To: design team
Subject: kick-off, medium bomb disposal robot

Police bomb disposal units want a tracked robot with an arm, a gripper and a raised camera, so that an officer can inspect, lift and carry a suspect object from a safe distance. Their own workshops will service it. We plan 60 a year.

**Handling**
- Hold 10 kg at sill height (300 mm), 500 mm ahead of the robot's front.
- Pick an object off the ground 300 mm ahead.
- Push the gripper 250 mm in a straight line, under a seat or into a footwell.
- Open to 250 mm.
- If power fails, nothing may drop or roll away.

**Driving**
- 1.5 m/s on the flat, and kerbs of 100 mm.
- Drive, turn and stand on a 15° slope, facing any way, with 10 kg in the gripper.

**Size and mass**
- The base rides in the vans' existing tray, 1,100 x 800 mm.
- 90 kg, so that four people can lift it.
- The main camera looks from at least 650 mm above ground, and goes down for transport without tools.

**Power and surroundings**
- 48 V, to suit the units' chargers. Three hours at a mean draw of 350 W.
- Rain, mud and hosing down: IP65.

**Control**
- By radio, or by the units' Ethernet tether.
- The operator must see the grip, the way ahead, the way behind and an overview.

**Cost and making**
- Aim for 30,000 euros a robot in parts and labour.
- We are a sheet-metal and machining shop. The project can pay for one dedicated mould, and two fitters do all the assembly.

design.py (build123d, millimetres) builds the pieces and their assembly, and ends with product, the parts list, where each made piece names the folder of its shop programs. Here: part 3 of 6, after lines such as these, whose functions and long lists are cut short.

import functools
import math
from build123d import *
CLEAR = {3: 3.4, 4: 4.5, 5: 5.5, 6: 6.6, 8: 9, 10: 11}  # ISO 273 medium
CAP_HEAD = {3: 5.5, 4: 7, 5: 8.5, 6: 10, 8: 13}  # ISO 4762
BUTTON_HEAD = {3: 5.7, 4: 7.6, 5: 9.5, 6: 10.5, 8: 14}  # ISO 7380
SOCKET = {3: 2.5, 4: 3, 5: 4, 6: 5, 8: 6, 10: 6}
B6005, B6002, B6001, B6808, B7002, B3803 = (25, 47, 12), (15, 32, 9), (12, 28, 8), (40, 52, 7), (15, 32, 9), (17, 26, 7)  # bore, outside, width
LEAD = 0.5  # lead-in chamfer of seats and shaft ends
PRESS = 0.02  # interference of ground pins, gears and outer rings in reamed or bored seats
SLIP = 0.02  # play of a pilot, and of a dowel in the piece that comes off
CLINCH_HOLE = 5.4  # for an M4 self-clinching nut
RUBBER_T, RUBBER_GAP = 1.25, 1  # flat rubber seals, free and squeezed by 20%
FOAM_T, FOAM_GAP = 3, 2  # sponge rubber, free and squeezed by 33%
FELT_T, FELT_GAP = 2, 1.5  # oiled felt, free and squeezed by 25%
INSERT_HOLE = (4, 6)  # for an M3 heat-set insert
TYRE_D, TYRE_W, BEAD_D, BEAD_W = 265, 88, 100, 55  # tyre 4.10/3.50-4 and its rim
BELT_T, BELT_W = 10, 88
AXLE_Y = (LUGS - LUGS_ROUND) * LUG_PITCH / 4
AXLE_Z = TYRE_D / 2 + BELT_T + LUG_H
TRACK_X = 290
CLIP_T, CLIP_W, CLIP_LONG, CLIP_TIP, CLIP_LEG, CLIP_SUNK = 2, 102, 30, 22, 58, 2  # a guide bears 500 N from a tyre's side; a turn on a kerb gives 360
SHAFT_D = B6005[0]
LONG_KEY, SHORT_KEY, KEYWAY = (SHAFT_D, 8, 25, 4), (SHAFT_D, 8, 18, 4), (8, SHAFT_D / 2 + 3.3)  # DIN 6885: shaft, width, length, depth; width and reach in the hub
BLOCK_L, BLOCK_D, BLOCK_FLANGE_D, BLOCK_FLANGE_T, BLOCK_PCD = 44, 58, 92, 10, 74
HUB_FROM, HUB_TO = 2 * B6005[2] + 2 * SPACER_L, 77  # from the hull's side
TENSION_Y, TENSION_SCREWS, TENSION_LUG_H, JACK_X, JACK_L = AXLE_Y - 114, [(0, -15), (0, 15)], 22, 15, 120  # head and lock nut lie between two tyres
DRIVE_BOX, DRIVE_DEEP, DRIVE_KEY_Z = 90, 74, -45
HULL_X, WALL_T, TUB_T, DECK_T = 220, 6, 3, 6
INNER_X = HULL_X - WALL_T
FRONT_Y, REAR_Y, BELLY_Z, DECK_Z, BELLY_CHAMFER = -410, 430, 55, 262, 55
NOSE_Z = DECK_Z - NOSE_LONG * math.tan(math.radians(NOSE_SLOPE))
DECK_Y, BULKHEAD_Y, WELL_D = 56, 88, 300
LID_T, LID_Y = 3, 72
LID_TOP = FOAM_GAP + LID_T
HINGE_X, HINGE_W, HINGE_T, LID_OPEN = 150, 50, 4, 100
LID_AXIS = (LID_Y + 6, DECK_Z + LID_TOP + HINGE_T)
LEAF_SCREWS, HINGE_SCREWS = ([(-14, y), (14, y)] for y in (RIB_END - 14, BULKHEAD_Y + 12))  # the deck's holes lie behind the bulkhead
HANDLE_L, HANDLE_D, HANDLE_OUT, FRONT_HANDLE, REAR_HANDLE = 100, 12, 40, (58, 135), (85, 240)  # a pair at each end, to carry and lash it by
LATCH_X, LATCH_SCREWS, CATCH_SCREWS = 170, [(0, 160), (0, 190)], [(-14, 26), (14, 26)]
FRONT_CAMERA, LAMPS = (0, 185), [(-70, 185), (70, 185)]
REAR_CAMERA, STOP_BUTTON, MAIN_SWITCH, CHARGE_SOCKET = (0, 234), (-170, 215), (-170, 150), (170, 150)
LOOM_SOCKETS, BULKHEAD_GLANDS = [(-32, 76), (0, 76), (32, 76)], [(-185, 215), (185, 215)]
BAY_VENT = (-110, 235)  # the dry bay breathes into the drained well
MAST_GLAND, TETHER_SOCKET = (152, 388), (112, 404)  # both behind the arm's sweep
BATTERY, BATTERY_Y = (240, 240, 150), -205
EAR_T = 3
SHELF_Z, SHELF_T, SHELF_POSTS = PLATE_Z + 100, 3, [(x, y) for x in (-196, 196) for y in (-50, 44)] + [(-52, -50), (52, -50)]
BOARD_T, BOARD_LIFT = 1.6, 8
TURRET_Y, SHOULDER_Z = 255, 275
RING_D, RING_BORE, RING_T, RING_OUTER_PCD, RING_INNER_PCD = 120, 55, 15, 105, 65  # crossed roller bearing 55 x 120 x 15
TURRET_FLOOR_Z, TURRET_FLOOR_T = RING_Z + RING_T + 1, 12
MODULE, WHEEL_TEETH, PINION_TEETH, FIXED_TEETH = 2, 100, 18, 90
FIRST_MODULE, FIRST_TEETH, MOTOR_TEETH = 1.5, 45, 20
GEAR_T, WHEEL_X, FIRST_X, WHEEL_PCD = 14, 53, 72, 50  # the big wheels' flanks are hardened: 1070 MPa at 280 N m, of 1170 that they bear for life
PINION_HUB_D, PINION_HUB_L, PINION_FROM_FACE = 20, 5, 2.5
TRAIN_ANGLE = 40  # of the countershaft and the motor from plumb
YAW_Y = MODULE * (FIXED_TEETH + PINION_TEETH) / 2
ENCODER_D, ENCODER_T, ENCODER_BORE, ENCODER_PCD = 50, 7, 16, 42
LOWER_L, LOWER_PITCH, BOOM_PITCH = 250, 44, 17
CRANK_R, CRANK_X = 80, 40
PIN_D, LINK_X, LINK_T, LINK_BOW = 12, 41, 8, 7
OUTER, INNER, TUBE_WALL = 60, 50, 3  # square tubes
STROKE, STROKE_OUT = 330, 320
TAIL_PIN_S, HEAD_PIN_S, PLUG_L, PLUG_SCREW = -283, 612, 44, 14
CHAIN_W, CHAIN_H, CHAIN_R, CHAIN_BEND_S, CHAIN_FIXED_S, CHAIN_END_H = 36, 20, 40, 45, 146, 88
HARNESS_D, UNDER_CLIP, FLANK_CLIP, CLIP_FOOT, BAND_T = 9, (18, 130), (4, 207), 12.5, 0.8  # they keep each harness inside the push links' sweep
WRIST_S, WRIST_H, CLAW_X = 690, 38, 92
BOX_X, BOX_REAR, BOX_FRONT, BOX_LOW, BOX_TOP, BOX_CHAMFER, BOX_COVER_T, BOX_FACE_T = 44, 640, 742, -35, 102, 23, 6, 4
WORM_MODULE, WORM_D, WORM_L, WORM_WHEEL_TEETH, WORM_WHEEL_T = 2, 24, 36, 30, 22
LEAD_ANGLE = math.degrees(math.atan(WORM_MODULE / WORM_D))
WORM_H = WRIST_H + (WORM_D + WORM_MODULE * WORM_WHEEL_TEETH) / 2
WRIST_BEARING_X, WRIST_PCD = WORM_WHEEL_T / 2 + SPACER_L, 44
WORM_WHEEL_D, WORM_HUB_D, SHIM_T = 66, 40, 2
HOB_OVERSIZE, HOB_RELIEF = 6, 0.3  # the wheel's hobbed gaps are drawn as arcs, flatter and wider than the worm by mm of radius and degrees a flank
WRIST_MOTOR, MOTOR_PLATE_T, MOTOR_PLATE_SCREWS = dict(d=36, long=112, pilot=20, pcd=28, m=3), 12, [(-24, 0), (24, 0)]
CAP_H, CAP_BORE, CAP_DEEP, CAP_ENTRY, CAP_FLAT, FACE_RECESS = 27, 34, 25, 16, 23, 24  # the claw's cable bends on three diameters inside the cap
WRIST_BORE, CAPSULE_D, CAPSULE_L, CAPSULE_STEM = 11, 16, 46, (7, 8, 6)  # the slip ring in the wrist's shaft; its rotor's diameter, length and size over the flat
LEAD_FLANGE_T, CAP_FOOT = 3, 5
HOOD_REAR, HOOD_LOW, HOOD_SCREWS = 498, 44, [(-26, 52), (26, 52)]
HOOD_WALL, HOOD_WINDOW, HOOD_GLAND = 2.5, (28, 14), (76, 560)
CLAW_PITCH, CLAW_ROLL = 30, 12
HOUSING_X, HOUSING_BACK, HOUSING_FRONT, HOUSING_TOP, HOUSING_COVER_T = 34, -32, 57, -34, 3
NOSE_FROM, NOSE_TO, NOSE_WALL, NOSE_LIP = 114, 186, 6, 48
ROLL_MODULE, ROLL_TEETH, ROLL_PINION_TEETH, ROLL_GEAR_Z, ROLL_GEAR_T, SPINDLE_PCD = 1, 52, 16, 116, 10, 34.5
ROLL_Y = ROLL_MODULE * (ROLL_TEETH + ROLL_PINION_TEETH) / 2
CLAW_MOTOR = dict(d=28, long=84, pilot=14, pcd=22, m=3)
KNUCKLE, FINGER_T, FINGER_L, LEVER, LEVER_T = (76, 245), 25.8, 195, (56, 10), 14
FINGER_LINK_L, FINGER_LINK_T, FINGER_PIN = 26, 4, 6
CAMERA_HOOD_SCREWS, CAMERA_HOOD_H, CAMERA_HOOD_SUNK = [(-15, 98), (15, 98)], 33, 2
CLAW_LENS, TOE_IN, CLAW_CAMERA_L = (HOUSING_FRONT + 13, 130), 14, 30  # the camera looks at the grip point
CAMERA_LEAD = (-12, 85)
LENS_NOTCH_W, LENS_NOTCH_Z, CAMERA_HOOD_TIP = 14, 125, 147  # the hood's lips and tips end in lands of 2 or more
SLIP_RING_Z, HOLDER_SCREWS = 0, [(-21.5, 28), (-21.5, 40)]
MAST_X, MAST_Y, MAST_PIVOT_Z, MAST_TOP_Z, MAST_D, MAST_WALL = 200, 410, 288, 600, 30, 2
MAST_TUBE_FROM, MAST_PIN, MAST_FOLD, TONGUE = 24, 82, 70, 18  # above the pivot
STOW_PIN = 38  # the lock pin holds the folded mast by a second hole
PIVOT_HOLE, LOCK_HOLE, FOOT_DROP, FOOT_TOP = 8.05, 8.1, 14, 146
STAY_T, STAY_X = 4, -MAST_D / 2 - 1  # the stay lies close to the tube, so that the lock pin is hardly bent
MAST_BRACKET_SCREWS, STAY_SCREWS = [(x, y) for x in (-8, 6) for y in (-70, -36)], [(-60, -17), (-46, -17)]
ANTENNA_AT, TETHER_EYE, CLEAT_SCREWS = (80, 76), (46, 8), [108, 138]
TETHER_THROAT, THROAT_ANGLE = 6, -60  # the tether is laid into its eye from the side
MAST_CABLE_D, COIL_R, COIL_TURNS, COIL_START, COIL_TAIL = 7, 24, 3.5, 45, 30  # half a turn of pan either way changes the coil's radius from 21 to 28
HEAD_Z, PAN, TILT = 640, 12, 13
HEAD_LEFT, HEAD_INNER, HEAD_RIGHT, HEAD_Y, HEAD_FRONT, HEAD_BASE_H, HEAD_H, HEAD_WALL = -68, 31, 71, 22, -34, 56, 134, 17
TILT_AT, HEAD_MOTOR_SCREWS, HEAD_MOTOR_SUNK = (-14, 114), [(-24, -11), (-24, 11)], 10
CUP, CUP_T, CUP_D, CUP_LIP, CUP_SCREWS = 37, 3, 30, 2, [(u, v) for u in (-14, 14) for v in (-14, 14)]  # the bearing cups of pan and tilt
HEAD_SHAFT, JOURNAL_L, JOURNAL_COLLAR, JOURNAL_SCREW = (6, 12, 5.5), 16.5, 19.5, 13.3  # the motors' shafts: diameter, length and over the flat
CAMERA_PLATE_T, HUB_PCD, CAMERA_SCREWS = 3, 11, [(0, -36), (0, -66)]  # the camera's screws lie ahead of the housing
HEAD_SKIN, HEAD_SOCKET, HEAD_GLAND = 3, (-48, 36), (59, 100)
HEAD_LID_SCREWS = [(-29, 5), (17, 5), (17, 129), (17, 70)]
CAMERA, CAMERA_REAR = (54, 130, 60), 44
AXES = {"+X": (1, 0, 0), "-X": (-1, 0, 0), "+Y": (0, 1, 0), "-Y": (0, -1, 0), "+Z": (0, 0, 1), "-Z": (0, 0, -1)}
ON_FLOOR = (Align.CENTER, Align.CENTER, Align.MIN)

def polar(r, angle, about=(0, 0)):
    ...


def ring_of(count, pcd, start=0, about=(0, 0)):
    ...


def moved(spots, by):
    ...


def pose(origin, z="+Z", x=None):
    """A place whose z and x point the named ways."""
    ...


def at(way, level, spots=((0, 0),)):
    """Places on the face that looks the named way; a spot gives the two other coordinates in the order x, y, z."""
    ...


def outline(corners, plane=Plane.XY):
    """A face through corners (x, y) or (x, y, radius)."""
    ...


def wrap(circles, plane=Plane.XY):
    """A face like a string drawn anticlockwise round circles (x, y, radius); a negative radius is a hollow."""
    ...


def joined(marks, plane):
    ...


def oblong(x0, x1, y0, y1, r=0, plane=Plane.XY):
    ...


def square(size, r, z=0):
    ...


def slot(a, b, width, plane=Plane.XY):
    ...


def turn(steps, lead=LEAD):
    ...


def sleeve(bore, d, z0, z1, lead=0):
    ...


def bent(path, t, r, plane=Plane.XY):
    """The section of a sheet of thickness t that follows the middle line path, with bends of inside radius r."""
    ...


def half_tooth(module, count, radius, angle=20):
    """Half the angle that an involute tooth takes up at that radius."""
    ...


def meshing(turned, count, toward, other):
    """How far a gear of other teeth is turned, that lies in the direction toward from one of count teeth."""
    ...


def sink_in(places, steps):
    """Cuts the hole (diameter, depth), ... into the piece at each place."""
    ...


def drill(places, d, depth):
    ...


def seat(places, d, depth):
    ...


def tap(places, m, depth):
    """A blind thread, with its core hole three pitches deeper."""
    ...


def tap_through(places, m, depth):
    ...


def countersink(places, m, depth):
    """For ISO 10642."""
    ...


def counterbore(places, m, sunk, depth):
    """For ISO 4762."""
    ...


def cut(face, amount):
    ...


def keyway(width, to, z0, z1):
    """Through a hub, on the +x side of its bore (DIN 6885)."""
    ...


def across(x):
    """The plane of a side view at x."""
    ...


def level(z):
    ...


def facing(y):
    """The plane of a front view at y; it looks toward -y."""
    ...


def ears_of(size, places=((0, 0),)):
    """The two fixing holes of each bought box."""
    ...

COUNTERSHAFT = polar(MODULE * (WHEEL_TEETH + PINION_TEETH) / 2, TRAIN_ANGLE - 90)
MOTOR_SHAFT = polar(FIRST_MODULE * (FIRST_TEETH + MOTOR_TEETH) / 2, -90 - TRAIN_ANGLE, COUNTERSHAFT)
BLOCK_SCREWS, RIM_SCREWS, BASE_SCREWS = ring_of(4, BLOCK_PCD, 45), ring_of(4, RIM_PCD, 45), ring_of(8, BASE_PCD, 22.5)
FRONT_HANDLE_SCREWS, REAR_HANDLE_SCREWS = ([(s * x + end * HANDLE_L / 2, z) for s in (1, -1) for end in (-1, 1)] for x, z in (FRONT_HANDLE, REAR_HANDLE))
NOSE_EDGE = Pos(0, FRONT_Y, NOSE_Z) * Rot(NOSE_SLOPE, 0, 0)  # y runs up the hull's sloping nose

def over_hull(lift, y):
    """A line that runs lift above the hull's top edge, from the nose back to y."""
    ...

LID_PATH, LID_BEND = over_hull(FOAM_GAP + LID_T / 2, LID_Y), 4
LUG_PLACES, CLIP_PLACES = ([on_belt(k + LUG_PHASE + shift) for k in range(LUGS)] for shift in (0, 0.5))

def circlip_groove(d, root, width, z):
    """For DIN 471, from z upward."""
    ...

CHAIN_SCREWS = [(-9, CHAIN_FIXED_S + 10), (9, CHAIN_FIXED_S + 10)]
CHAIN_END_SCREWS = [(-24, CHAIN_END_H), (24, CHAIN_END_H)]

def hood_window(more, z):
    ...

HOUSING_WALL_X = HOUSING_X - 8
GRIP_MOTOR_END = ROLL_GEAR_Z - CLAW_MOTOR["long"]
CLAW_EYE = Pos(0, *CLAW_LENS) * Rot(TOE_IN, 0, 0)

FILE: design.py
def make_camera_hood():
    y, h, flare = HOUSING_FRONT, CAMERA_HOOD_H, 40
    with BuildPart() as hood:
        extrude(outline([(y, 70), (y + h, 76, 2), (y + h, 118, 2), (y, 156)], Plane.YZ), 21, both=True)
        sink_in([CLAW_EYE * Pos(0, 0, flare)], [(20.2 + flare, 0), (20.2, flare), (20.2, flare + CLAW_CAMERA_L), (10, flare + CLAW_CAMERA_L), (10, flare + CLAW_CAMERA_L + 14)])  # flared round the view
        cut(oblong(-LENS_NOTCH_W / 2, LENS_NOTCH_W / 2, y, y + h, plane=level(LENS_NOTCH_Z)), flare)
        split(bisect_by=level(CAMERA_HOOD_TIP), keep=Keep.BOTTOM)
        cut(oblong(-18, 8, y, y + h - 6, plane=level(CAMERA_LEAD[1] - 5.5)), 11)  # the camera's lead
        counterbore(at("+Y", y + h, CAMERA_HOOD_SCREWS), 3, CAMERA_HOOD_SUNK, h)
    return hood.part


def make_slip_ring_holder():
    foot = HOUSING_WALL_X - 6
    with BuildPart() as holder:
        extrude(outline([(-13, -13, 10), (foot - 6, -27), (HOUSING_WALL_X, -27), (HOUSING_WALL_X, -16), (12, 13, 10), (-13, 13, 10)], level(SLIP_RING_Z + 8)), 8)
        extrude(oblong(-27, -16, SLIP_RING_Z + 8, 46, plane=across(foot)), 6)
        drill(at("+Z", SLIP_RING_Z + 16), 18.1, 8)
        drill(at("-X", foot, HOLDER_SCREWS), CLEAR[3], 6)
    return holder.part


# ---------------------------------------------------------------- Mast; heights count from its pivot
MAST_L = MAST_TOP_Z - MAST_PIVOT_Z
MAST_BORE = MAST_D - 2 * MAST_WALL
SPIGOT_SCREW = MAST_L - 16
HEAD_LIFT = HEAD_Z - MAST_PIVOT_Z


def make_mast_bracket():
    deck = DECK_Z - MAST_PIVOT_Z
    with BuildPart() as bracket:
        extrude(outline([(STAY_X, -78, 3), (20, -78, 3), (20, 18, 3), (-20, 18, 3), (-20, -15, 3), (STAY_X, -25, 10)], level(deck)), -8 - deck)  # its top edge stops the folded mast
        extrude(oblong(-20, 20, -14, 18, 3, level(deck)), 14 - deck)
        cut(oblong(-TONGUE / 2 - 0.1, TONGUE / 2 + 0.1, -22, 24, 4.5, level(-FOOT_DROP)), 30)
        drill(at("+X", 20), PIVOT_HOLE, 40)
        counterbore(at("+Z", -8, MAST_BRACKET_SCREWS), 5, 8, 18)
        tap(at("-X", STAY_X, STAY_SCREWS), 5, 9)
    return bracket.part


def make_mast_foot():
    with BuildPart() as foot:
        turn([(0, -FOOT_DROP), (MAST_D, -FOOT_DROP), (MAST_D, MAST_TUBE_FROM), (MAST_BORE - 0.3, MAST_TUBE_FROM), (MAST_BORE - 0.3, FOOT_TOP), (0, FOOT_TOP)])
        for s in (-1, 1):
            cut(oblong(s * TONGUE / 2, s * 16, -16, 16, plane=level(-FOOT_DROP)), MAST_TUBE_FROM + FOOT_DROP)
        with BuildSketch(Plane.YZ):  # the front corner is rounded so that the mast folds; the square heel stops it upright
            add(oblong(-16, 5, -15, 12))
            add(wrap([(0, 0, FOOT_DROP - 0.1), (5, -FOOT_DROP, 0), (5, 12, 0), (-MAST_D / 2, 12, 0)]), mode=Mode.SUBTRACT)
        extrude(amount=TONGUE, both=True, mode=Mode.SUBTRACT)
        drill(at("+X", 15), PIVOT_HOLE, 30)
        drill(at("+X", 15, [(0, MAST_PIN), (0, STOW_PIN)]), LOCK_HOLE, 30)
        tap(at("+X", MAST_BORE / 2, [(0, z) for z in CLEAT_SCREWS]), 3, 9)
    return foot.part


def make_mast_tube():
    with BuildPart() as tube:
        sleeve(MAST_BORE, MAST_D, MAST_TUBE_FROM, MAST_L)
        drill(at("+X", 15, [(0, MAST_PIN), (0, STOW_PIN)]), LOCK_HOLE, 30)
        drill(at("+Y", 15, [(0, SPIGOT_SCREW)]), CLEAR[5], 4)
        drill(at("+X", 15, [(0, z) for z in CLEAT_SCREWS]), CLEAR[3], 4)
    return tube.part


def make_mast_stay():
    with BuildPart() as stay:
        extrude(wrap([(*STAY_SCREWS[0], 8), (*STAY_SCREWS[1], 8), (0, MAST_PIN, 10)]), STAY_T)
        drill(at("+Z", STAY_T, STAY_SCREWS), CLEAR[5], STAY_T)
        drill(at("+Z", STAY_T, [(0, MAST_PIN), polar(STOW_PIN, 90 + MAST_FOLD)]), LOCK_HOLE, STAY_T)
    return stay.part


def make_cable_cleat():
    with BuildPart() as cleat:
        extrude(oblong(10, 28, -11, 11, 3, level(CLEAT_SCREWS[0] - 16)), CLEAT_SCREWS[1] - CLEAT_SCREWS[0] + 32)
        drill(at("+Z", MAST_L), MAST_D, MAST_L)
        counterbore(at("+X", 28, [(0, z) for z in CLEAT_SCREWS]), 3, 7, 18)
        drill(at("+Z", MAST_L, [(22, 6.5)]), 5, MAST_L)  # the antenna's lead
    return cleat.part


def coil_clip(angle, way):
    """The place of the clip on the tail that leaves the mast cable's coil at that angle; it stands on the bracket, or hangs under the head."""
    return Rot(0, 0, angle) * pose((COIL_R, AXES[way][2] * COIL_TAIL, 0), way, "-X")


COIL_FOOT, COIL_HEAD = coil_clip(COIL_START, "+Z"), coil_clip(COIL_START - 360 * COIL_TURNS + PAN, "-Z")
COIL_SCREW = tuple((COIL_FOOT * Pos(-CLIP_FOOT, 0)).position)[:2]


def make_antenna_bracket():
    with BuildPart() as bracket:
        extrude(wrap([(0, 0, 21), (*TETHER_EYE, 16), (*ANTENNA_AT, 14), (*COIL_SCREW, 18)]), 3)
        drill(at("+Z", 3), MAST_BORE + 0.2, 3)
        drill(at("+Z", 3, [ANTENNA_AT]), 16.2, 3)  # N-type bulkhead socket
        drill(at("+Z", 3, [TETHER_EYE]), 16.2, 3)  # a split gland, which stays on the tether, takes the drag off its plug here
        cut(slot(TETHER_EYE, polar(24, THROAT_ANGLE, TETHER_EYE), TETHER_THROAT), 3)
        tap_through(at("+Z", 3, [COIL_SCREW]), 3, 3)
    return bracket.part


HEAD_CLIP = CUP_LIP + B3803[2]


def head_journal(face, below, screw):
    """A turned piece that begins with the steps below, and ends in the journal of a cup whose outer face lies at z = face."""
    end, d = face + JOURNAL_L, B3803[0]
    turn([*below, (JOURNAL_COLLAR, face + CUP_LIP), (d, face + CUP_LIP), (d, end), (0, end)], 0.3)
    circlip_groove(d, 16.2, 1.1, face + HEAD_CLIP)
    drill(at("+Z", end), HEAD_SHAFT[0] + SLIP, HEAD_SHAFT[1])
    tap_through(at(screw, d / 2, [(0, face + JOURNAL_SCREW)]), 4, d / 2)  # a set screw bears on the flat of the motor's shaft


def make_pan_spigot():
    neck = HEAD_LIFT - 16  # gives room for the cup's screws
    with BuildPart() as spigot:
        head_journal(HEAD_LIFT, [(0, MAST_L - 30), (MAST_BORE - 0.3, MAST_L - 30), (MAST_BORE - 0.3, MAST_L + 3), (34, MAST_L + 3), (34, neck), (30, neck), (30, HEAD_LIFT - 1), (JOURNAL_COLLAR, HEAD_LIFT - 1)], "+X")
        tap(at("+Y", MAST_BORE / 2, [(0, SPIGOT_SCREW)]), 5, 12)
    return spigot.part


TILT_WALL = HEAD_INNER + HEAD_WALL
CUPS = [pose((0, 0, 0)), pose((HEAD_INNER, *TILT_AT), "+X", "+Z")]  # pan and tilt; z points into the housing
PAN_MOTOR_SCREWS, TILT_MOTOR_SCREWS = ([cup * p for p in at("-Z", 0, HEAD_MOTOR_SCREWS)] for cup in CUPS)
TILT_ACCESS = pose((HEAD_INNER + JOURNAL_SCREW, HEAD_Y, TILT_AT[1]), "+Y")


def make_head_housing():
    with BuildPart() as head:
        extrude(oblong(HEAD_LEFT, HEAD_RIGHT, -HEAD_Y, HEAD_Y, 3), HEAD_BASE_H)
        extrude(oblong(HEAD_FRONT, HEAD_Y, 0, HEAD_H, 3, across(HEAD_INNER)), HEAD_RIGHT - HEAD_INNER)
        cut(oblong(HEAD_SKIN - HEAD_Y, HEAD_Y - HEAD_SKIN, HEAD_WALL, HEAD_BASE_H - HEAD_SKIN, 2, across(HEAD_LEFT + HEAD_SKIN)), HEAD_RIGHT - HEAD_LEFT)
        cut(oblong(HEAD_FRONT + HEAD_SKIN, HEAD_Y - 10, 10, HEAD_H - HEAD_SKIN, 2, across(TILT_WALL)), HEAD_RIGHT)
        for cup in CUPS:
            cut(cup * square(CUP + 0.4, 4), CUP_T)
            sink_in([cup * Rot(180, 0, 0)], [(CUP_D + 0.3, 0), (CUP_D + 0.3, HEAD_CLIP), (24.6, HEAD_CLIP), (24.6, HEAD_WALL)])
            drill([cup * p for p in at("-Z", CUP_T, CUP_SCREWS)], *INSERT_HOLE)
        counterbore(PAN_MOTOR_SCREWS + TILT_MOTOR_SCREWS, 3, HEAD_MOTOR_SUNK, HEAD_WALL)
        drill(at("+X", TILT_WALL, [(0, JOURNAL_SCREW)]) + [TILT_ACCESS], 4.5, TILT_WALL - 10)  # a key reaches the two set screws
        drill(at("+X", HEAD_RIGHT, HEAD_LID_SCREWS), *INSERT_HOLE)
        drill([COIL_HEAD * Pos(-CLIP_FOOT, 0)], *INSERT_HOLE)
        drill(at("+Y", HEAD_Y, [HEAD_SOCKET]), 16.3, HEAD_SKIN)
        drill(at("+Y", HEAD_Y, [HEAD_GLAND]), 12.3, HEAD_SKIN)
        with BuildSketch(Plane(at("+Y", HEAD_Y - HEAD_SKIN, [HEAD_GLAND])[0])):  # holds the gland's nut
            RegularPolygon(15.5 / 2, 6, major_radius=False)
        extrude(amount=-8, mode=Mode.SUBTRACT)
    return head.part


def make_bearing_cup():  # its lip and the housing hold the bearing's outer ring between them
    with BuildPart() as cup:
        extrude(square(CUP, 4), CUP_T)
        sleeve(0, CUP_D, CUP_T, HEAD_CLIP)
        seat(at("+Z", HEAD_CLIP), B3803[1] - PRESS, B3803[2])
        drill(at("-Z", 0), JOURNAL_COLLAR + 1.5, CUP_LIP)
        countersink(at("-Z", 0, CUP_SCREWS), 3, CUP_T)
    return cup.part


def make_head_lid():
    with BuildPart() as lid:
        extrude(oblong(HEAD_FRONT, HEAD_Y, 0, HEAD_H, 3), 3)
        countersink(at("+Z", 3, HEAD_LID_SCREWS), 3, 3)
    return lid.part


TILT_FACE = HEAD_INNER - CAMERA[0] / 2  # of the tilt cup, from the camera's side
HUB_SCREWS = ring_of(3, HUB_PCD, 270)


def make_tilt_hub():
    with BuildPart() as hub:
        head_journal(TILT_FACE, [(0, CAMERA_PLATE_T), (JOURNAL_COLLAR, CAMERA_PLATE_T)], "+Y")
        tap(at("-Z", CAMERA_PLATE_T, HUB_SCREWS), 3, 6)
    return hub.part


def make_camera_plate():
    with BuildPart() as plate:
        extrude(wrap([(0, 0, 14), (*CAMERA_SCREWS[-1], 10)]), CAMERA_PLATE_T)
        countersink(at("-Z", 0, HUB_SCREWS), 3, CAMERA_PLATE_T)
        countersink(at("+Z", CAMERA_PLATE_T, CAMERA_SCREWS), 4, CAMERA_PLATE_T)
    return plate.part


# ---------------------------------------------------------------- Bought parts
def hexagon(flats, z0, z1, mode=Mode.ADD):
    extrude(outline([polar(flats / math.sqrt(3), 60 * k) for k in range(6)], level(z0)), z1 - z0, mode=mode)


def shank(m, long):
    tip = min(0.12 * m, 0.6)
    return [(0, -long), (m - 2 * tip, -long), (m, tip - long)]


@functools.cache
def cap_screw(m, long):
    d = CAP_HEAD[m]
    with BuildPart() as screw:
        turn([*shank(m, long), (m, 0), (d, 0), (d, 0.9 * m), (0.9 * d, m), (0, m)], 0)
        hexagon(SOCKET[m], 0.45 * m, m, Mode.SUBTRACT)
    return screw.part


@functools.cache
def button_screw(m, long):
    d = BUTTON_HEAD[m]
    with BuildPart() as screw:
        turn([*shank(m, long), (m, 0), (d, 0), (d, 0.08 * m), (0.9 * d, 0.22 * m), (0.7 * d, 0.42 * m), (0.45 * d, 0.55 * m), (0, 0.55 * m)], 0)
        hexagon(0.62 * m, 0.2 * m, m, Mode.SUBTRACT)
    return screw.part


@functools.cache
def flush_screw(m, long):
    with BuildPart() as screw:
        turn([*shank(m, long), (m, -0.62 * m), (2.24 * m, 0), (0, 0)], 0)
        hexagon(0.62 * m, -0.44 * m, 0, Mode.SUBTRACT)
    return screw.part


def set_screw(m, long):  # ISO 4026
    with BuildPart() as screw:
        turn([*shank(m, long), (m, 0), (0, 0)], 0)
        hexagon(m / 2, -0.39 * long, 0, Mode.SUBTRACT)
    return screw.part


def hex_bolt(m, long, flats, high):  # ISO 4017
    with BuildPart() as bolt:
        turn([*shank(m, long), (m, 0), (0, 0)], 0)
        hexagon(flats, 0, high)
    return bolt.part


def shoulder_screw(d, long, m, thread):  # ISO 7379; the shoulder stands on z = 0
    with BuildPart() as screw:
        turn([*shank(m, thread), (m, 0), (d - 0.03, 0), (d - 0.03, long), (1.55 * d, long), (1.55 * d, long + 0.67 * d), (0, long + 0.67 * d)], 0)
        hexagon(d / 2, long + 0.25 * d, long + d, Mode.SUBTRACT)
    return screw.part


def nut(m, flats, high):
    with BuildPart() as part:
        hexagon(flats, 0, high)
        drill(at("+Z", high), m, high)
    return part.part


def lock_nut(m, flats, high):  # ISO 7040
    with BuildPart() as part:
        hexagon(flats, 0, high)
        turn([(0, high), (0.94 * flats, high), (0.8 * flats, 1.35 * high), (0, 1.35 * high)], 0)
        drill(at("+Z", 1.35 * high), m, 1.35 * high)
    return part.part


def clinch_nut():  # M4
    with BuildPart() as part:
        turn([(4, -0.9), (CLINCH_HOLE, -0.9), (CLINCH_HOLE, 0), (7.9, 0), (7.9, 2), (4, 2)], 0)
    return part.part


def ring(bore, d, high, start=0):
    with BuildPart() as part:
        sleeve(bore, d, start, start + high)
    return part.part


def inner_ring(size):
    return ring(size[0], size[0] + 0.32 * (size[1] - size[0]), size[2])


def outer_ring(size):
    return ring(size[0] + 0.32 * (size[1] - size[0]) + 0.4, size[1], size[2])

def flat_seal(bore, d):  # at its free thickness, under something that stands RUBBER_GAP off the panel
    return ring(bore, d, RUBBER_T, -(RUBBER_GAP + RUBBER_T) / 2)


def pad(long, wide, t):
    with BuildPart() as part:
        extrude(oblong(-long / 2, long / 2, -wide / 2, wide / 2), t)
    return part.part


def flanged_bush(bore, d, long, flange):  # ISO 3547; the flange stands on z = 0
    wall = (d - bore) / 2
    with BuildPart() as bush:
        turn([(bore + 0.05, wall - long), (d, wall - long), (d, 0), (flange, 0), (flange, wall), (bore + 0.05, wall)], 0)
    return bush.part


def shaft_seal():  # DIN 3760 AS 30 x 42 x 7
    with BuildPart() as seal:
        turn([(39, 0), (42, 0), (42, 7), (30, 7), (30, 6), (32, 5), (30, 2), (33, 1), (34, 5.5), (39, 5.5)], 0)
    return seal.part


CIRCLIPS = {25: (23.9, 1.2, 4.4, 3, 2, 4, 4.2), 17: (16.2, 1, 3.8, 2.3, 1.7, 3.4, 3.3), 14: (13.4, 1, 3.5, 2.1, 1.7, 3.4, 3.3)}  # DIN 471


def circlip(shaft):
    groove, t, lug, back, hole, wide, gap = CIRCLIPS[shaft]
    inner, off = groove / 2, (gap + wide) / 2
    down = math.sqrt((inner + lug - hole) ** 2 - off**2)
    with BuildPart() as clip:
        with BuildSketch() as flat:
            with Locations((0, 0.2 * back)):
                Circle(inner + 0.8 * back)
            with Locations((-off, -0.6 * inner), (off, -0.6 * inner)):
                Rectangle(wide, inner + lug, align=(Align.CENTER, Align.MAX))
            Circle(inner + lug, mode=Mode.INTERSECT)
            Circle(inner, mode=Mode.SUBTRACT)
            Rectangle(gap, inner + 2 * lug, align=(Align.CENTER, Align.MAX), mode=Mode.SUBTRACT)
            fillet(flat.vertices(), 0.15 * back)
            with Locations((-off, -down), (off, -down)):
                Circle(hole / 2, mode=Mode.SUBTRACT)  # for the pliers
        extrude(amount=t)
    return clip.part


def key(width, high, long):  # DIN 6885 A, lying along x
    with BuildPart() as part:
        extrude(slot(((width - long) / 2, 0), ((long - width) / 2, 0), width), high)
        chamfer(part.faces().sort_by(Axis.Z)[0].edges() + part.faces().sort_by(Axis.Z)[-1].edges(), 0.3)
    return part.part


def dowel(d, long):  # ISO 2338
    with BuildPart() as pin:
        sleeve(0, d, 0, long, 0.1 * d)
    return pin.part


def standoff(m, flats, long, stud):
    with BuildPart() as post:
        hexagon(flats, 0, long)
        sleeve(0, m, -stud, 0)
        drill(at("+Z", long), m, min(long - 1.5, 10))
    return post.part


def blind_rivet():  # 4.8 with a large flange, as set
    grip = BELT_T - CLIP_SUNK
    with BuildPart() as rivet:
        turn([(2.8, -grip - 3), (5.6, -grip - 3), (7, -grip - 1.2), (7, -grip), (4.8, -grip), (4.8, 0), (14, 0), (13, 1), (7, 2), (2.8, 2)], 0)
    return rivet.part


def tyre():
    bead, wall = BEAD_D / 2 - 1.2, 7
    with BuildPart() as part:
        with BuildSketch(Plane.XZ):
            add(outline([(bead, -BEAD_W / 2), (bead + 12, -BEAD_W / 2), (bead + 20, -TYRE_W / 2, 14), (TYRE_D / 2, -TYRE_W / 2, 38), (TYRE_D / 2, TYRE_W / 2, 38), (bead + 20, TYRE_W / 2, 14), (bead + 12, BEAD_W / 2), (bead, BEAD_W / 2)]))
            add(oblong(bead + wall, TYRE_D / 2 - wall, 5 - TYRE_W / 2, TYRE_W / 2 - 5, 33), mode=Mode.SUBTRACT)
        revolve(axis=Axis.Z)
        with Locations(pose((36, 0, 0), "+X")):  # the inner tube's bent valve
            Cylinder(4, 16, align=ON_FLOOR)
        with Locations((40, 0, -2)):
            Cylinder(3, 24, align=ON_FLOOR)
    return part.part


DRIVE_AXIS_Z, DRIVE_BRAKE, DRIVE_SOCKET = -WALL_T - 44, (74, 220, 256), 238


def drive_case():  # right-angle gearbox, planetary stage and motor
    with BuildPart() as case:
        extrude(square(DRIVE_BOX, 8, -WALL_T - DRIVE_DEEP), DRIVE_DEEP)
        for d, start, end in ((72, DRIVE_BOX / 2, 110), (80, 110, DRIVE_BRAKE[1])):
            with Locations(pose((start, 0, DRIVE_AXIS_Z), "+X")):
                Cylinder(d / 2, end - start, align=ON_FLOOR)
        sink_in(at("+Z", -WALL_T), [(32, 0), (32, 4), (40.2, 4), (40.2, DRIVE_DEEP - 6)])
        drill(at("+Z", -WALL_T, BLOCK_SCREWS), CLEAR[8], DRIVE_DEEP)
    return case.part


def drive_brake():  # brake and encoder; the housing is turned on the motor so that its socket looks up on both sides
    d, start, end = DRIVE_BRAKE
    with BuildPart() as brake:
        sleeve(0, d, start, end)
        with Locations(pose((0, 0, DRIVE_SOCKET), "+X")):
            Cylinder(11, d / 2 + 8, align=ON_FLOOR)
    return brake.part


def drive_output():
    with BuildPart() as output:
        sleeve(SHAFT_D, 40, 6 - WALL_T - DRIVE_DEEP, -WALL_T - 4)
        keyway(8, SHAFT_D / 2 + 3.3, -80, 0)
    return output.part


def gearmotor(d, long, pilot, pcd, m, shaft, socket=True):
    """The case of a planetary gearmotor, its face on z = 0; gearhead, motor, and encoder with the socket, or with leads from its back."""
    with BuildPart() as case:
        turn([(0, -long), (0.8 * d, -long), (0.8 * d, -0.85 * long), (d - 1, -0.85 * long), (d - 1, -0.45 * long), (d, -0.45 * long), (d, 0), (pilot, 0), (pilot, 2), (shaft + 0.1, 2), (shaft + 0.1, -10), (0, -10)], 0)
        drill(at("+Z", 0, ring_of(4, pcd, 45)), m, 2.5 * m)
        if socket:
            with Locations(pose((0, 0, -0.925 * long), "+X")):
                Cylinder(0.055 * long, d / 2, align=ON_FLOOR)
    return case.part


def keyed_shaft(d, long, width, key_long, journal=None):
    """A journal is the diameter and length of a ground end, which has a lead-in."""
    with BuildPart() as shaft:
        if journal:
            end_d, step = journal[0], long - journal[1]
            turn([(0, -10), (d, -10), (d, step), (end_d, step), (end_d, long - LEAD), (end_d - 2 * LEAD, long), (0, long)], 0)
        else:
            sleeve(0, d, -10, long)
        extrude(slot((0, PINION_FROM_FACE + width / 2), (0, PINION_FROM_FACE + key_long - width / 2), width, across(d / 2 - width / 2)), 0.88 * width)
    return shaft.part


def flatted_shaft(d, long, over_flat):
    with BuildPart() as shaft:
        sleeve(0, d, -10, long)
        cut(oblong(over_flat - d / 2, d, -d, d, plane=level(1)), long)
    return shaft.part


def worm_wheel():  # throated, so that the worm bears along lines across its face: 380 MPa at 60 N m, by DIN 3996
    m, count, t = WORM_MODULE, WORM_WHEEL_TEETH, WORM_WHEEL_T
    r, centres, hub_to = m * count / 2, WORM_H - WRIST_H, WRIST_BEARING_X - SHIM_T
    flank = [(radius, 180 / count - half_tooth(m, count, radius) + HOB_RELIEF) for radius in (r - 1.25 * m, r, r + 1.25 * m)]
    gap = joined([[Vector(polar(radius, -a)) for radius, a in flank], [Vector(polar(radius, a)) for radius, a in flank[::-1]]], Plane.XY)
    throat_gap = Rot(-LEAD_ANGLE, 0, 0) * Solid.revolve(gap, 360, Axis((centres + HOB_OVERSIZE, 0, 0), (0, 1, 0)))
    with BuildPart() as wheel:
        turn([(SHAFT_D, -t / 2), (WORM_WHEEL_D, -t / 2), (WORM_WHEEL_D, t / 2), (WORM_HUB_D, t / 2), (WORM_HUB_D, hub_to), (SHAFT_D, hub_to)])
        Torus(centres + HOB_OVERSIZE, centres + HOB_OVERSIZE - r - m, mode=Mode.SUBTRACT)
        with PolarLocations(0, count, 180 / count):
            add(throat_gap, mode=Mode.SUBTRACT)
        keyway(*KEYWAY, -t / 2, hub_to)
    return wheel.part


def tongued_shaft(d, long, tongue, round_to, inside=10):
    with BuildPart() as shaft:
        sleeve(0, d, -inside, long)
        for s in (-1, 1):
            cut(oblong(-d, d, s * tongue / 2, s * d, plane=level(round_to)), long)
    return shaft.part


def head_motor():  # worm gearmotor 46 x 32, its face on z = 0
    with BuildPart() as case:
        extrude(oblong(-31, 15, -16, 16, 2, level(-22)), 22)
        with Locations(pose((-31, 0, -11), "-X")):
            Cylinder(10.5, 31, align=ON_FLOOR)
        drill(at("+Z", 0), 6.1, 10)
        drill(at("+Z", 0, HEAD_MOTOR_SCREWS), 3, 7)
    return case.part


RACE_D, ROLLER = 85, 4.24


def slewing_outer():
    with BuildPart() as part:
        turn([(RACE_D + 0.5, 0), (RING_D, 0), (RING_D, RING_T), (RACE_D + 0.5, RING_T), (RACE_D + 0.5, RING_T / 2 + ROLLER), (RACE_D + 0.5 + 2 * ROLLER, RING_T / 2), (RACE_D + 0.5, RING_T / 2 - ROLLER)])
        sink_in(at("+Z", RING_T, ring_of(8, RING_OUTER_PCD)), [(9.5, 0), (9.5, 5.4), (5.5, 5.4), (5.5, RING_T)])
    return part.part


def slewing_inner():  # the row of crossed rollers is drawn as a ridge
    with BuildPart() as part:
        turn([(RING_BORE, 0), (RACE_D - 0.5, 0), (RACE_D - 0.5, RING_T / 2 - ROLLER), (RACE_D, RING_T / 2 - ROLLER), (RACE_D + 2 * ROLLER, RING_T / 2), (RACE_D, RING_T / 2 + ROLLER), (RACE_D - 0.5, RING_T / 2 + ROLLER),
              (RACE_D - 0.5, RING_T), (RING_BORE, RING_T)])
        drill(at("+Z", RING_T, ring_of(8, RING_INNER_PCD)), 5, RING_T)
    return part.part


def encoder_case():
    with BuildPart() as case:
        sleeve(24.4, ENCODER_D, 0, ENCODER_T)
        drill(at("+Z", ENCODER_T, ring_of(2, ENCODER_PCD)), CLEAR[3], ENCODER_T)
    return case.part


ACTUATOR_NOSE = HEAD_PIN_S - STROKE_OUT - 30


def actuator_case():  # in-line actuator, in the boom's coordinates
    with BuildPart() as case:
        turn([(0, TAIL_PIN_S - 9), (22, TAIL_PIN_S - 9), (22, TAIL_PIN_S + 14), (34, TAIL_PIN_S + 14), (34, ACTUATOR_NOSE), (20.1, ACTUATOR_NOSE), (20.1, ACTUATOR_NOSE - 20),
              (28.2, ACTUATOR_NOSE - 20), (28.2, ACTUATOR_NOSE - 40 - STROKE), (0, ACTUATOR_NOSE - 40 - STROKE)], 0)
        drill(at("+X", 11, [(0, TAIL_PIN_S)]), 8.1, 22)
    return case.part


def actuator_rod():
    piston = ACTUATOR_NOSE - 40 - STROKE + STROKE_OUT
    with BuildPart() as rod:
        turn([(0, piston), (28, piston), (28, piston + 20), (20, piston + 20), (20, HEAD_PIN_S + 9), (0, HEAD_PIN_S + 9)], 0)
        drill(at("+X", 10, [(0, HEAD_PIN_S)]), 8.1, 20)
    return rod.part


CHAIN_LOW = (OUTER + CHAIN_H) / 2
CHAIN_PATH = [(CHAIN_FIXED_S - k * (CHAIN_FIXED_S - CHAIN_BEND_S) / 5, CHAIN_LOW) for k in range(5)]
CHAIN_PATH += [polar(CHAIN_R, -90 - 36 * k, (CHAIN_BEND_S, CHAIN_LOW + CHAIN_R)) for k in range(5)]
CHAIN_PATH += [(CHAIN_BEND_S + k * (HOOD_REAR - 28 - CHAIN_BEND_S) / 18, CHAIN_LOW + 2 * CHAIN_R - (CHAIN_LOW + 2 * CHAIN_R - CHAIN_END_H) * math.sin(max(k - 7, 0) / 11 * math.pi / 2) ** 2) for k in range(19)]
CHAIN_PATH += [(HOOD_REAR - 2, CHAIN_END_H)]


def cable_chain():  # with its end brackets; x runs along the boom
    with BuildPart() as chain:
        extrude(bent(CHAIN_PATH, CHAIN_H, 0), CHAIN_W / 2, both=True)
        extrude(oblong(HOOD_REAR - 2, HOOD_REAR, CHAIN_END_H - 10, CHAIN_END_H + 10), 29, both=True)
        extrude(oblong(CHAIN_FIXED_S, CHAIN_FIXED_S + 18, OUTER / 2, OUTER / 2 + 2), CHAIN_W / 2, both=True)
        extrude(bent([*CHAIN_PATH[:-1], (HOOD_REAR, CHAIN_END_H)], CHAIN_H - 6, 0), CHAIN_W / 2 - 4, both=True, mode=Mode.SUBTRACT)
        gaps = [Pos(*p) * Rot(0, 0, math.degrees(math.atan2(b[1] - a[1], b[0] - a[0]))) for a, p, b in zip(CHAIN_PATH, CHAIN_PATH[1:], CHAIN_PATH[2:])]
        with Locations(*gaps):
            Box(6, CHAIN_H + 6, CHAIN_W - 9, mode=Mode.SUBTRACT)  # between the cross bars
        drill(at("+Y", OUTER / 2 + 2, [(s, z) for z, s in CHAIN_SCREWS]), CLEAR[3], 2)
        drill(at("+X", HOOD_REAR, [(h, z) for z, h in CHAIN_END_SCREWS]), CLEAR[3], 2)
    return chain.part


def slip_ring_case():
    with BuildPart() as case:
        turn([(0, -6), (18, -6), (18, 16), (21, 16), (21, 18), (8.2, 18), (8.2, 0), (0, 0)], 0)
    return case.part


def slip_ring_rotor():  # with the flange that is bonded to the grip motor's back
    end = GRIP_MOTOR_END - SLIP_RING_Z
    with BuildPart() as rotor:
        turn([(0, 0), (8, 0), (8, end - 2), (0.8 * CLAW_MOTOR["d"], end - 2), (0.8 * CLAW_MOTOR["d"], end), (0, end)], 0)
        drill(at("+Z", end, [(8, 0)]), 3, 2)  # the motor's leads pass here
    return rotor.part


def capsule_case():  # the wrist's slip ring; its rotor stands out of z = 0
    with BuildPart() as case:
        sleeve(0, CAPSULE_D, -CAPSULE_L, 0, LEAD)
        drill(at("+Z", 0), CAPSULE_STEM[0] + 0.1, 10)
    return case.part


def breather(m, long):
    with BuildPart() as part:
        turn([*shank(m, long), (m, 0), (m + 5, 0), (m + 5, 6), (m + 8, 6), (m + 8, 12), (m + 5, 14), (0, 14)], 0)
        hexagon(m + 6, 0, 4)
    return part.part


def bullet_camera():
    with BuildPart() as camera:
        turn([(0, 0), (20, 0), (20, 30), (16, 30), (16, 28), (0, 28)], 0)
    return camera.part


def zoom_camera():  # about its tilt axis, looking to -y
    w, long, h = CAMERA
    with BuildPart() as camera:
        extrude(oblong(-w / 2, w / 2, -h / 2, h / 2, 8, facing(CAMERA_REAR)), long)
        chamfer(camera.faces().sort_by(Axis.Y)[0].edges(), 2)
        drill(at("-Y", CAMERA_REAR - long, [(0, 2)]), 42, 6)
        drill(at("+X", w / 2, [(v, -u) for u, v in CAMERA_SCREWS]), 4, 6)
    return camera.part


def camera_lens():
    with BuildPart() as lens:
        turn([(0, 0), (42, 0), (42, 5), (32, 5), (28, 2), (14, 3.5), (0, 4)], 0)
    return lens.part


def panel_part(head, d=22, behind=24):
    """Something that a nut holds in a panel: head is what stands on the panel, as (diameter, z)."""
    with BuildPart() as part:
        turn([(0, -behind), (d - 4, -behind), (d - 4, -14), (d, -14), (d, 0), *head], 0)
    return part.part


def gland():  # M20
    with BuildPart() as part:
        turn([(12, -11), (20, -11), (20, 0), (23, 0), (23, 16), (17, 22), (12, 22)], 0)
        hexagon(24, 0, 4)
        drill(at("+Z", 22), 12, 33)
    return part.part


def small_gland():  # M12
    with BuildPart() as part:
        turn([(6.5, -8), (12, -8), (12, 0), (14, 0), (14, 14), (10, 19), (6.5, 19)], 0)
        hexagon(14, 0, 3)
        drill(at("+Z", 19), 6.5, 27)
    return part.part


def split_gland():  # M16; its two halves are drawn shut as one
    with BuildPart() as part:
        turn([(0, -9), (16, -9), (16, 0), (19, 0), (19, 14), (12, 19), (0, 19)], 0)
        hexagon(20, 0, 4)
        drill(at("+Z", 19), 4.2, 28)
    return part.part


def plugged_socket(m, behind, d, high):
    """A round panel socket with its plug in it."""
    with BuildPart() as part:
        turn([(0, -behind), (m, -behind), (m, 0), (d + 2, 0), (d + 2, 3), (d - 2, 3), (d - 2, 6), (d, 6), (d, 18), (d - 3, 19), (d - 3, high - 8), (d / 2 + 2, high), (0, high)], 0)
    return part.part


def blanking_plug(hole, long):
    with BuildPart() as part:
        turn([(0, -long), (hole - 0.6, -long), (hole + 0.3, 0.6 - long), (hole + 0.3, 0), (hole + 3, 0), (hole + 3, 1), (0, 1)], 0)
    return part.part


def drain_valve():  # a duckbill; it lets water out and none in
    with BuildPart() as part:
        turn([(6, -TUB_T), (10, -TUB_T), (10, 0), (15, 0), (15, 2), (9, 2), (4, 10), (0, 10), (0, 8.5), (6, 2)], 0)
        sleeve(6, 11.2, -TUB_T - 1, -TUB_T)
    return part.part


def hood_seal():  # split, so that it goes round harnesses that have their plugs on
    with BuildPart() as part:
        extrude(hood_window(0.6, HOOD_REAR), 6)
        extrude(hood_window(2, HOOD_REAR + 6), 2)
        drill(at("-Z", HOOD_REAR, [(s * 6.5, CHAIN_END_H) for s in (-1, 1)]), HARNESS_D, 8)
    return part.part


def harness_clip(d):  # the cable runs along y
    t, side, high = BAND_T, (d + BAND_T) / 2, d + BAND_T / 2
    with BuildPart() as clip:
        extrude(bent([(-CLIP_FOOT - 3.5, t / 2), (-side, t / 2), (-side, high), (side, high), (side, 0.5)], t, d / 2 - 1, Plane.XZ), 5, both=True)
        drill(at("+Z", t, [(-CLIP_FOOT, 0)]), CLEAR[3], t)
    return clip.part


def bow(long, out, d, plane):
    with BuildLine(plane) as middle:
        FilletPolyline((-long / 2, 0), (-long / 2, out), (long / 2, out), (long / 2, 0), radius=d)
    return Solid.sweep(Plane(middle.line @ 0, z_dir=middle.line % 0) * Face(Wire.make_circle(d / 2)), middle.wire())


def carry_handle():
    bar = bow(HANDLE_L, HANDLE_OUT, HANDLE_D, Plane.XZ)
    with BuildPart() as handle:
        add(bar)
        drill(at("-Z", 0, [(-HANDLE_L / 2, 0), (HANDLE_L / 2, 0)]), 6, 15)
    return handle.part


def hinge_leaf():  # in the hull's y and z
    y, z = LID_AXIS
    with BuildPart() as leaf:
        extrude(oblong(-HINGE_W / 2, HINGE_W / 2, LEAF_SCREWS[0][1] - 10, y - 5, 2, level(z)), -HINGE_T)
        extrude(oblong(y - 8, y, z - HINGE_T, z, plane=Plane.YZ), 12, both=True)
        with Locations(pose((0, y, z), "+X")):
            Cylinder(4.5, 24)
            Cylinder(2.03, 24, mode=Mode.SUBTRACT)
        drill(at("+Z", z, LEAF_SCREWS), 4, HINGE_T)
    return leaf.part


def hinge_base():  # with its pin, and the stop that the open lid leans on
    y, z = LID_AXIS
    stop, top = [polar(r, 180 - LID_OPEN, LID_AXIS) for r in (5.2, 13)], DECK_Z + HINGE_T
    with BuildPart() as base:
        extrude(oblong(-HINGE_W / 2, HINGE_W / 2, y - 3, HINGE_SCREWS[0][1] + 8, 2, level(DECK_Z)), HINGE_T)
        extrude(outline([*stop, (y + 9, z + 11), (y + 14, top), (y + 5.2, top), (y + 5.2, z + 3)], Plane.YZ), HINGE_W / 2, both=True)
        for s in (-1, 1):
            extrude(wrap([(y, z, 4.5), (y - 2, top, 0), (y + 8, top, 0)], across(s * 12.2)), s * (HINGE_W / 2 - 12.2))
        with Locations(pose((0, y, z), "+X")):
            Cylinder(2, HINGE_W)
        countersink(at("+Z", top, HINGE_SCREWS), 5, HINGE_T)
    return base.part


def grommet(bore, hole, t):
    with BuildPart() as part:
        turn([(bore, -2), (hole - 1, -2), (hole + 1.2, 0), (hole, 0), (hole, t), (hole + 4, t), (hole + 4, t + 2), (bore, t + 2)])
    return part.part


def antenna():
    with BuildPart() as part:
        turn([(0, -20), (12, -20), (12, -11), (16, -11), (16, 0), (24, 0), (24, 6), (16, 8), (16, 40), (12, 42), (12, 47), (16, 49), (14, 64), (4, 70), (3, 408), (6, 410), (6, 417), (0, 417)], 0)
    return part.part


def lock_pin():  # ball lock pin 8 x 40
    with BuildPart() as pin:
        turn([(0, -46), (6, -46), (8, -44), (8, 0), (13, 0), (13, 8), (18, 12), (18, 17), (7, 17), (7, 20), (0, 20)], 0)
    return pin.part


def box_unit(size, hole, fins=0):
    """A cased unit with two ears and a row of sockets on top."""
    l, w, h = size
    with BuildPart() as unit:
        extrude(oblong(-l / 2, l / 2, -w / 2, w / 2, 2), h - 6)
        extrude(oblong(-l / 2 - 11, l / 2 + 11, -7, 7, 3), EAR_T)
        extrude(oblong(-0.4 * l, 0.4 * l, w / 2 - 12, w / 2 - 2, plane=level(h - 6)), 6)
        for k in range(fins):
            extrude(oblong(-l / 2, l / 2, 3 + 6 * k - w / 2, 5 + 6 * k - w / 2, plane=level(h - 6)), 6)
        drill(at("+Z", EAR_T, ears_of(size)), hole, EAR_T)
    return unit.part


def battery():
    w, l, h = BATTERY
    grip = bow(100, 28, 8, across(0))
    with BuildPart() as pack:
        extrude(oblong(-w / 2, w / 2, -l / 2, l / 2, 8), h)
        fillet(pack.faces().sort_by(Axis.Z)[-1].edges(), 5)
        extrude(oblong(50, 90, 70, 100, 3, level(h)), 16)  # keyed power and balance socket
        with Locations((-55, 0, h), (55, 0, h)):  # two handles, either side of the strap
            add(grip)
    return pack.part


BAIL_AT, BAIL_FOOT = (FRONT_Y - 9, NOSE_Z + 9), 200


def latch():  # shut, in the hull's coordinates
    with BuildPart() as part:
        extrude(outline([(FRONT_Y, 146), (FRONT_Y, 210), (FRONT_Y - 15, 210, 6), (FRONT_Y - 12, 150), (FRONT_Y - 17, 140), (FRONT_Y - 15, 139), (FRONT_Y - 9, 146)], Plane.YZ), 14, both=True)
        drill(at("+X", 14, [(BAIL_AT[0], BAIL_FOOT)]) + at("-X", -14, [(BAIL_AT[0], BAIL_FOOT)]), 2.5, 8)
        drill(at("+Y", FRONT_Y, LATCH_SCREWS), 4, 8)
    return part.part


def latch_bail():
    y, z = BAIL_AT
    with BuildPart() as bail:
        with BuildLine() as wire:
            FilletPolyline((-6, y, BAIL_FOOT), (-19, y, BAIL_FOOT), (-19, y, z), (19, y, z), (19, y, BAIL_FOOT), (6, y, BAIL_FOOT), radius=3)
        sweep(Plane(wire.line @ 0, z_dir=wire.line % 0) * Face(Wire.make_circle(1.25)), wire.line)
    return bail.part


def latch_catch():  # corner catch plate, lying on the lid's nose
    y, z = BAIL_AT
    top = LID_TOP
    heel, toe = ((NOSE_EDGE * Pos(0, along, top + 2)).position for along in (58, 0))
    with BuildPart() as catch:
        add(NOSE_EDGE * Solid.extrude(oblong(-26, 26, 1, 58, 5, level(top)), (0, 0, 4)))
        extrude(outline([(toe.Y + 4, toe.Z + 3), (y + 2, z + 1), (y + 2, z - 1.25), (y - 2, z - 1.25), (y - 2, z + 2), (y - 4, z + 2), (y - 4, z - 4.5), (y + 4, z - 4.5), (toe.Y + 5, toe.Z + 0.5)], Plane.YZ), 12, both=True)
        drill([NOSE_EDGE * p for p in at("-Z", top, CATCH_SCREWS)], 4, 4)
    return catch.part


def lid_gasket():  # at its free thickness
    with BuildPart() as gasket:
        extrude(bent(over_hull(FOAM_GAP - FOAM_T / 2, LID_Y), FOAM_T, LID_BEND - FOAM_T, Plane.YZ), HULL_X, both=True)
        cut(oblong(0.5 - INNER_X, INNER_X - 0.5, FRONT_Y + 7, DECK_Y + 2, 4, level(NOSE_Z - 5)), 60)
    return gasket.part


# ---------------------------------------------------------------- Where the links stand
HERE, FLIP = Location(), Rot(180, 0, 0)
WHEELS = [pose((s * HULL_X, y, AXLE_Z), way) for s, way in ((1, "+X"), (-1, "-X")) for y in (-AXLE_Y, 0, AXLE_Y)]  # right front first; z points outward
DRIVEN, MIDDLE, REAR = (WHEELS[k::3] for k in range(3))
IDLE, FIXED = ([place for k, place in enumerate(WHEELS) if k % 3 != left_out] for left_out in (0, 2))
BRAKES = [pose((place * Pos(0, 0, DRIVE_AXIS_Z)).position, "+Y", "+Z") for place in DRIVEN]
RIM_Z, HUB_KEY_Z = TRACK_X - HULL_X, (HUB_FROM + HUB_TO) / 2
RIM_HALVES = [Pos(0, 0, RIM_Z) * FLIP, Pos(0, 0, RIM_Z)]
LUGS_AT = [place * Pos(TENSION_Y - AXLE_Y, 0) for place in REAR]
JACKS = [lug * pose((AXLE_Y - TENSION_Y - BLOCK_D / 2 - JACK_L, 0, JACK_X), "-X") for lug in LUGS_AT]
BELTS = [pose((s * TRACK_X, 0, AXLE_Z), "+X") for s in (1, -1)]
CLIPS = [belt * place * pose((0, CLIP_SUNK, 0), "+Y", "+Z") for belt in BELTS for place in CLIP_PLACES]
FRONT_CAMERA_AT, *LAMPS_AT = at("-Y", FRONT_Y - RUBBER_GAP, [FRONT_CAMERA, *LAMPS])
REAR_CAMERA_AT, STOP_AT, SWITCH_AT, CHARGE_AT = at("+Y", REAR_Y + RUBBER_GAP, [REAR_CAMERA, STOP_BUTTON, MAIN_SWITCH, CHARGE_SOCKET])
TETHER_AT, MAST_GLAND_AT = at("+Z", DECK_Z + RUBBER_GAP, [TETHER_SOCKET, MAST_GLAND])
LOOM_SOCKETS_AT, GLANDS_AT = (at("+Y", BULKHEAD_Y + TUB_T + RUBBER_GAP, spots) for spots in (LOOM_SOCKETS, BULKHEAD_GLANDS))
BAY_VENT_AT = at("+Y", BULKHEAD_Y + TUB_T, [BAY_VENT])[0]
PANEL_PLACES = [FRONT_CAMERA_AT, *LAMPS_AT, REAR_CAMERA_AT, STOP_AT, SWITCH_AT, CHARGE_AT]
LATCH_SEALS = [p for s in (1, -1) for p in at("+Y", FRONT_Y + TUB_T, moved(LATCH_SCREWS, (s * LATCH_X, 0)))]
CATCH_SEALS = [NOSE_EDGE * p for s in (1, -1) for p in at("-Z", FOAM_GAP, moved(CATCH_SCREWS, (s * LATCH_X, 0)))]
LEAF_SEALS = [p for s in (1, -1) for p in at("-Z", DECK_Z + FOAM_GAP, moved(LEAF_SCREWS, (s * HINGE_X, 0)))]
HANDLES = [p for face, y, (x, z) in (("-Y", FRONT_Y, FRONT_HANDLE), ("+Y", REAR_Y, REAR_HANDLE)) for p in at(face, y, [(x, z), (-x, z)])]
HANDLE_SEALS = at("+Y", FRONT_Y + TUB_T, FRONT_HANDLE_SCREWS) + at("-Y", REAR_Y - TUB_T, REAR_HANDLE_SCREWS)
BOARD_Z = SHELF_Z + SHELF_T + BOARD_LIFT

TURRET = Pos(0, TURRET_Y, SHOULDER_Z)
SIDES = [TURRET * Rot(0, 0, a) * pose((0, 0, 0), "+X") for a in (0, 180)]  # the shoulder's gear train, and the elbow's
WHEEL_TURN = [180 - LOWER_PITCH, BOOM_PITCH]
COUNTER_TURN = [meshing(a, WHEEL_TEETH, TRAIN_ANGLE - 90, PINION_TEETH) for a in WHEEL_TURN]
COUNTERS = [side * Pos(*COUNTERSHAFT) * Rot(0, 0, a) for side, a in zip(SIDES, COUNTER_TURN)]
ROTORS = [side * Pos(*MOTOR_SHAFT) * Rot(0, 0, meshing(a, FIRST_TEETH, -90 - TRAIN_ANGLE, MOTOR_TEETH)) for side, a in zip(SIDES, COUNTER_TURN)]
FELTS = [Rot(0, 0, a) * Pos(0, 0, z) for a in (0, 180) for z in (WHEEL_X - FELT_GAP, WHEEL_X + GEAR_T + FELT_GAP - FELT_T)]  # a guard's two, then a sump's
YAW = TURRET * Pos(0, YAW_Y, TURRET_FLOOR_Z + 4)
YAW_ROTOR = YAW * Rot(0, 0, meshing(0, FIXED_TEETH, 90, PINION_TEETH)) * FLIP
TURRET_FLOOR = TURRET * Pos(0, 0, TURRET_FLOOR_Z)
LINK, CRANK = SIDES[0] * Rot(0, 0, 180 - LOWER_PITCH), SIDES[0] * Rot(0, 0, 180 - BOOM_PITCH)
PUSH = LINK * Pos(*polar(CRANK_R, LOWER_PITCH - BOOM_PITCH))
PUSH_X = LINK_X + LINK_T / 2

BOOM = Pos((LINK * Pos(LOWER_L, 0)).position) * Rot(90 - BOOM_PITCH, 0, 0)
ALONG = BOOM * pose((0, 0, 0), "-X", "+Z")
WRIST_TURN = 90 + BOOM_PITCH - CLAW_PITCH
CLAW = BOOM * Pos(-CLAW_X, WRIST_H, WRIST_S) * Rot(WRIST_TURN, 0, 0)
WRIST = CLAW * pose((CLAW_X, 0, 0), "+X")
WRIST_CAP = ALONG * pose((WRIST_S, WRIST_H, -BOX_X), "-Z", "-X")
LEAD_TUBE = WRIST_CAP * Pos(0, 0, -BOX_X)
CAP = WRIST_CAP * Pos(0, 0, ENCODER_T + LEAD_FLANGE_T) * Rot(0, 0, 180)
WRIST_GLANDS = [BOOM * at("+X", BOX_X, [HOOD_GLAND])[0], CAP * at("-X", -CAP_FLAT, [(0, CAP_ENTRY)])[0]]
WORM = BOOM * Pos(0, WORM_H, 0) * Rot(0, 0, 180 - WORM_WHEEL_TEETH * WRIST_TURN)
WRIST_MOTOR_AT = BOOM * Pos(0, WORM_H, BOX_REAR - MOTOR_PLATE_T)
ROLL = CLAW * Rot(0, 0, CLAW_ROLL)
ROLL_MOTOR_AT = CLAW * Pos(0, ROLL_Y, NOSE_FROM - NOSE_WALL)
ROLL_ROTOR = ROLL_MOTOR_AT * Rot(0, 0, meshing(CLAW_ROLL, ROLL_TEETH, 90, ROLL_PINION_TEETH))
FINGERS = [ROLL * Rot(0, 0, a) * pose((-KNUCKLE[0], 0, KNUCKLE[1]), "-Y") for a in (0, 180)]
FINGER_LINKS = [finger * Pos(LEVER[0], LEVER[1] - FINGER_LINK_L) for finger in FINGERS]

MAST = Pos(MAST_X, MAST_Y, MAST_PIVOT_Z)
HEAD = MAST * Pos(0, 0, HEAD_LIFT) * Rot(0, 0, -PAN)
EYE = HEAD * Pos(0, *TILT_AT) * Rot(TILT, 0, 0)
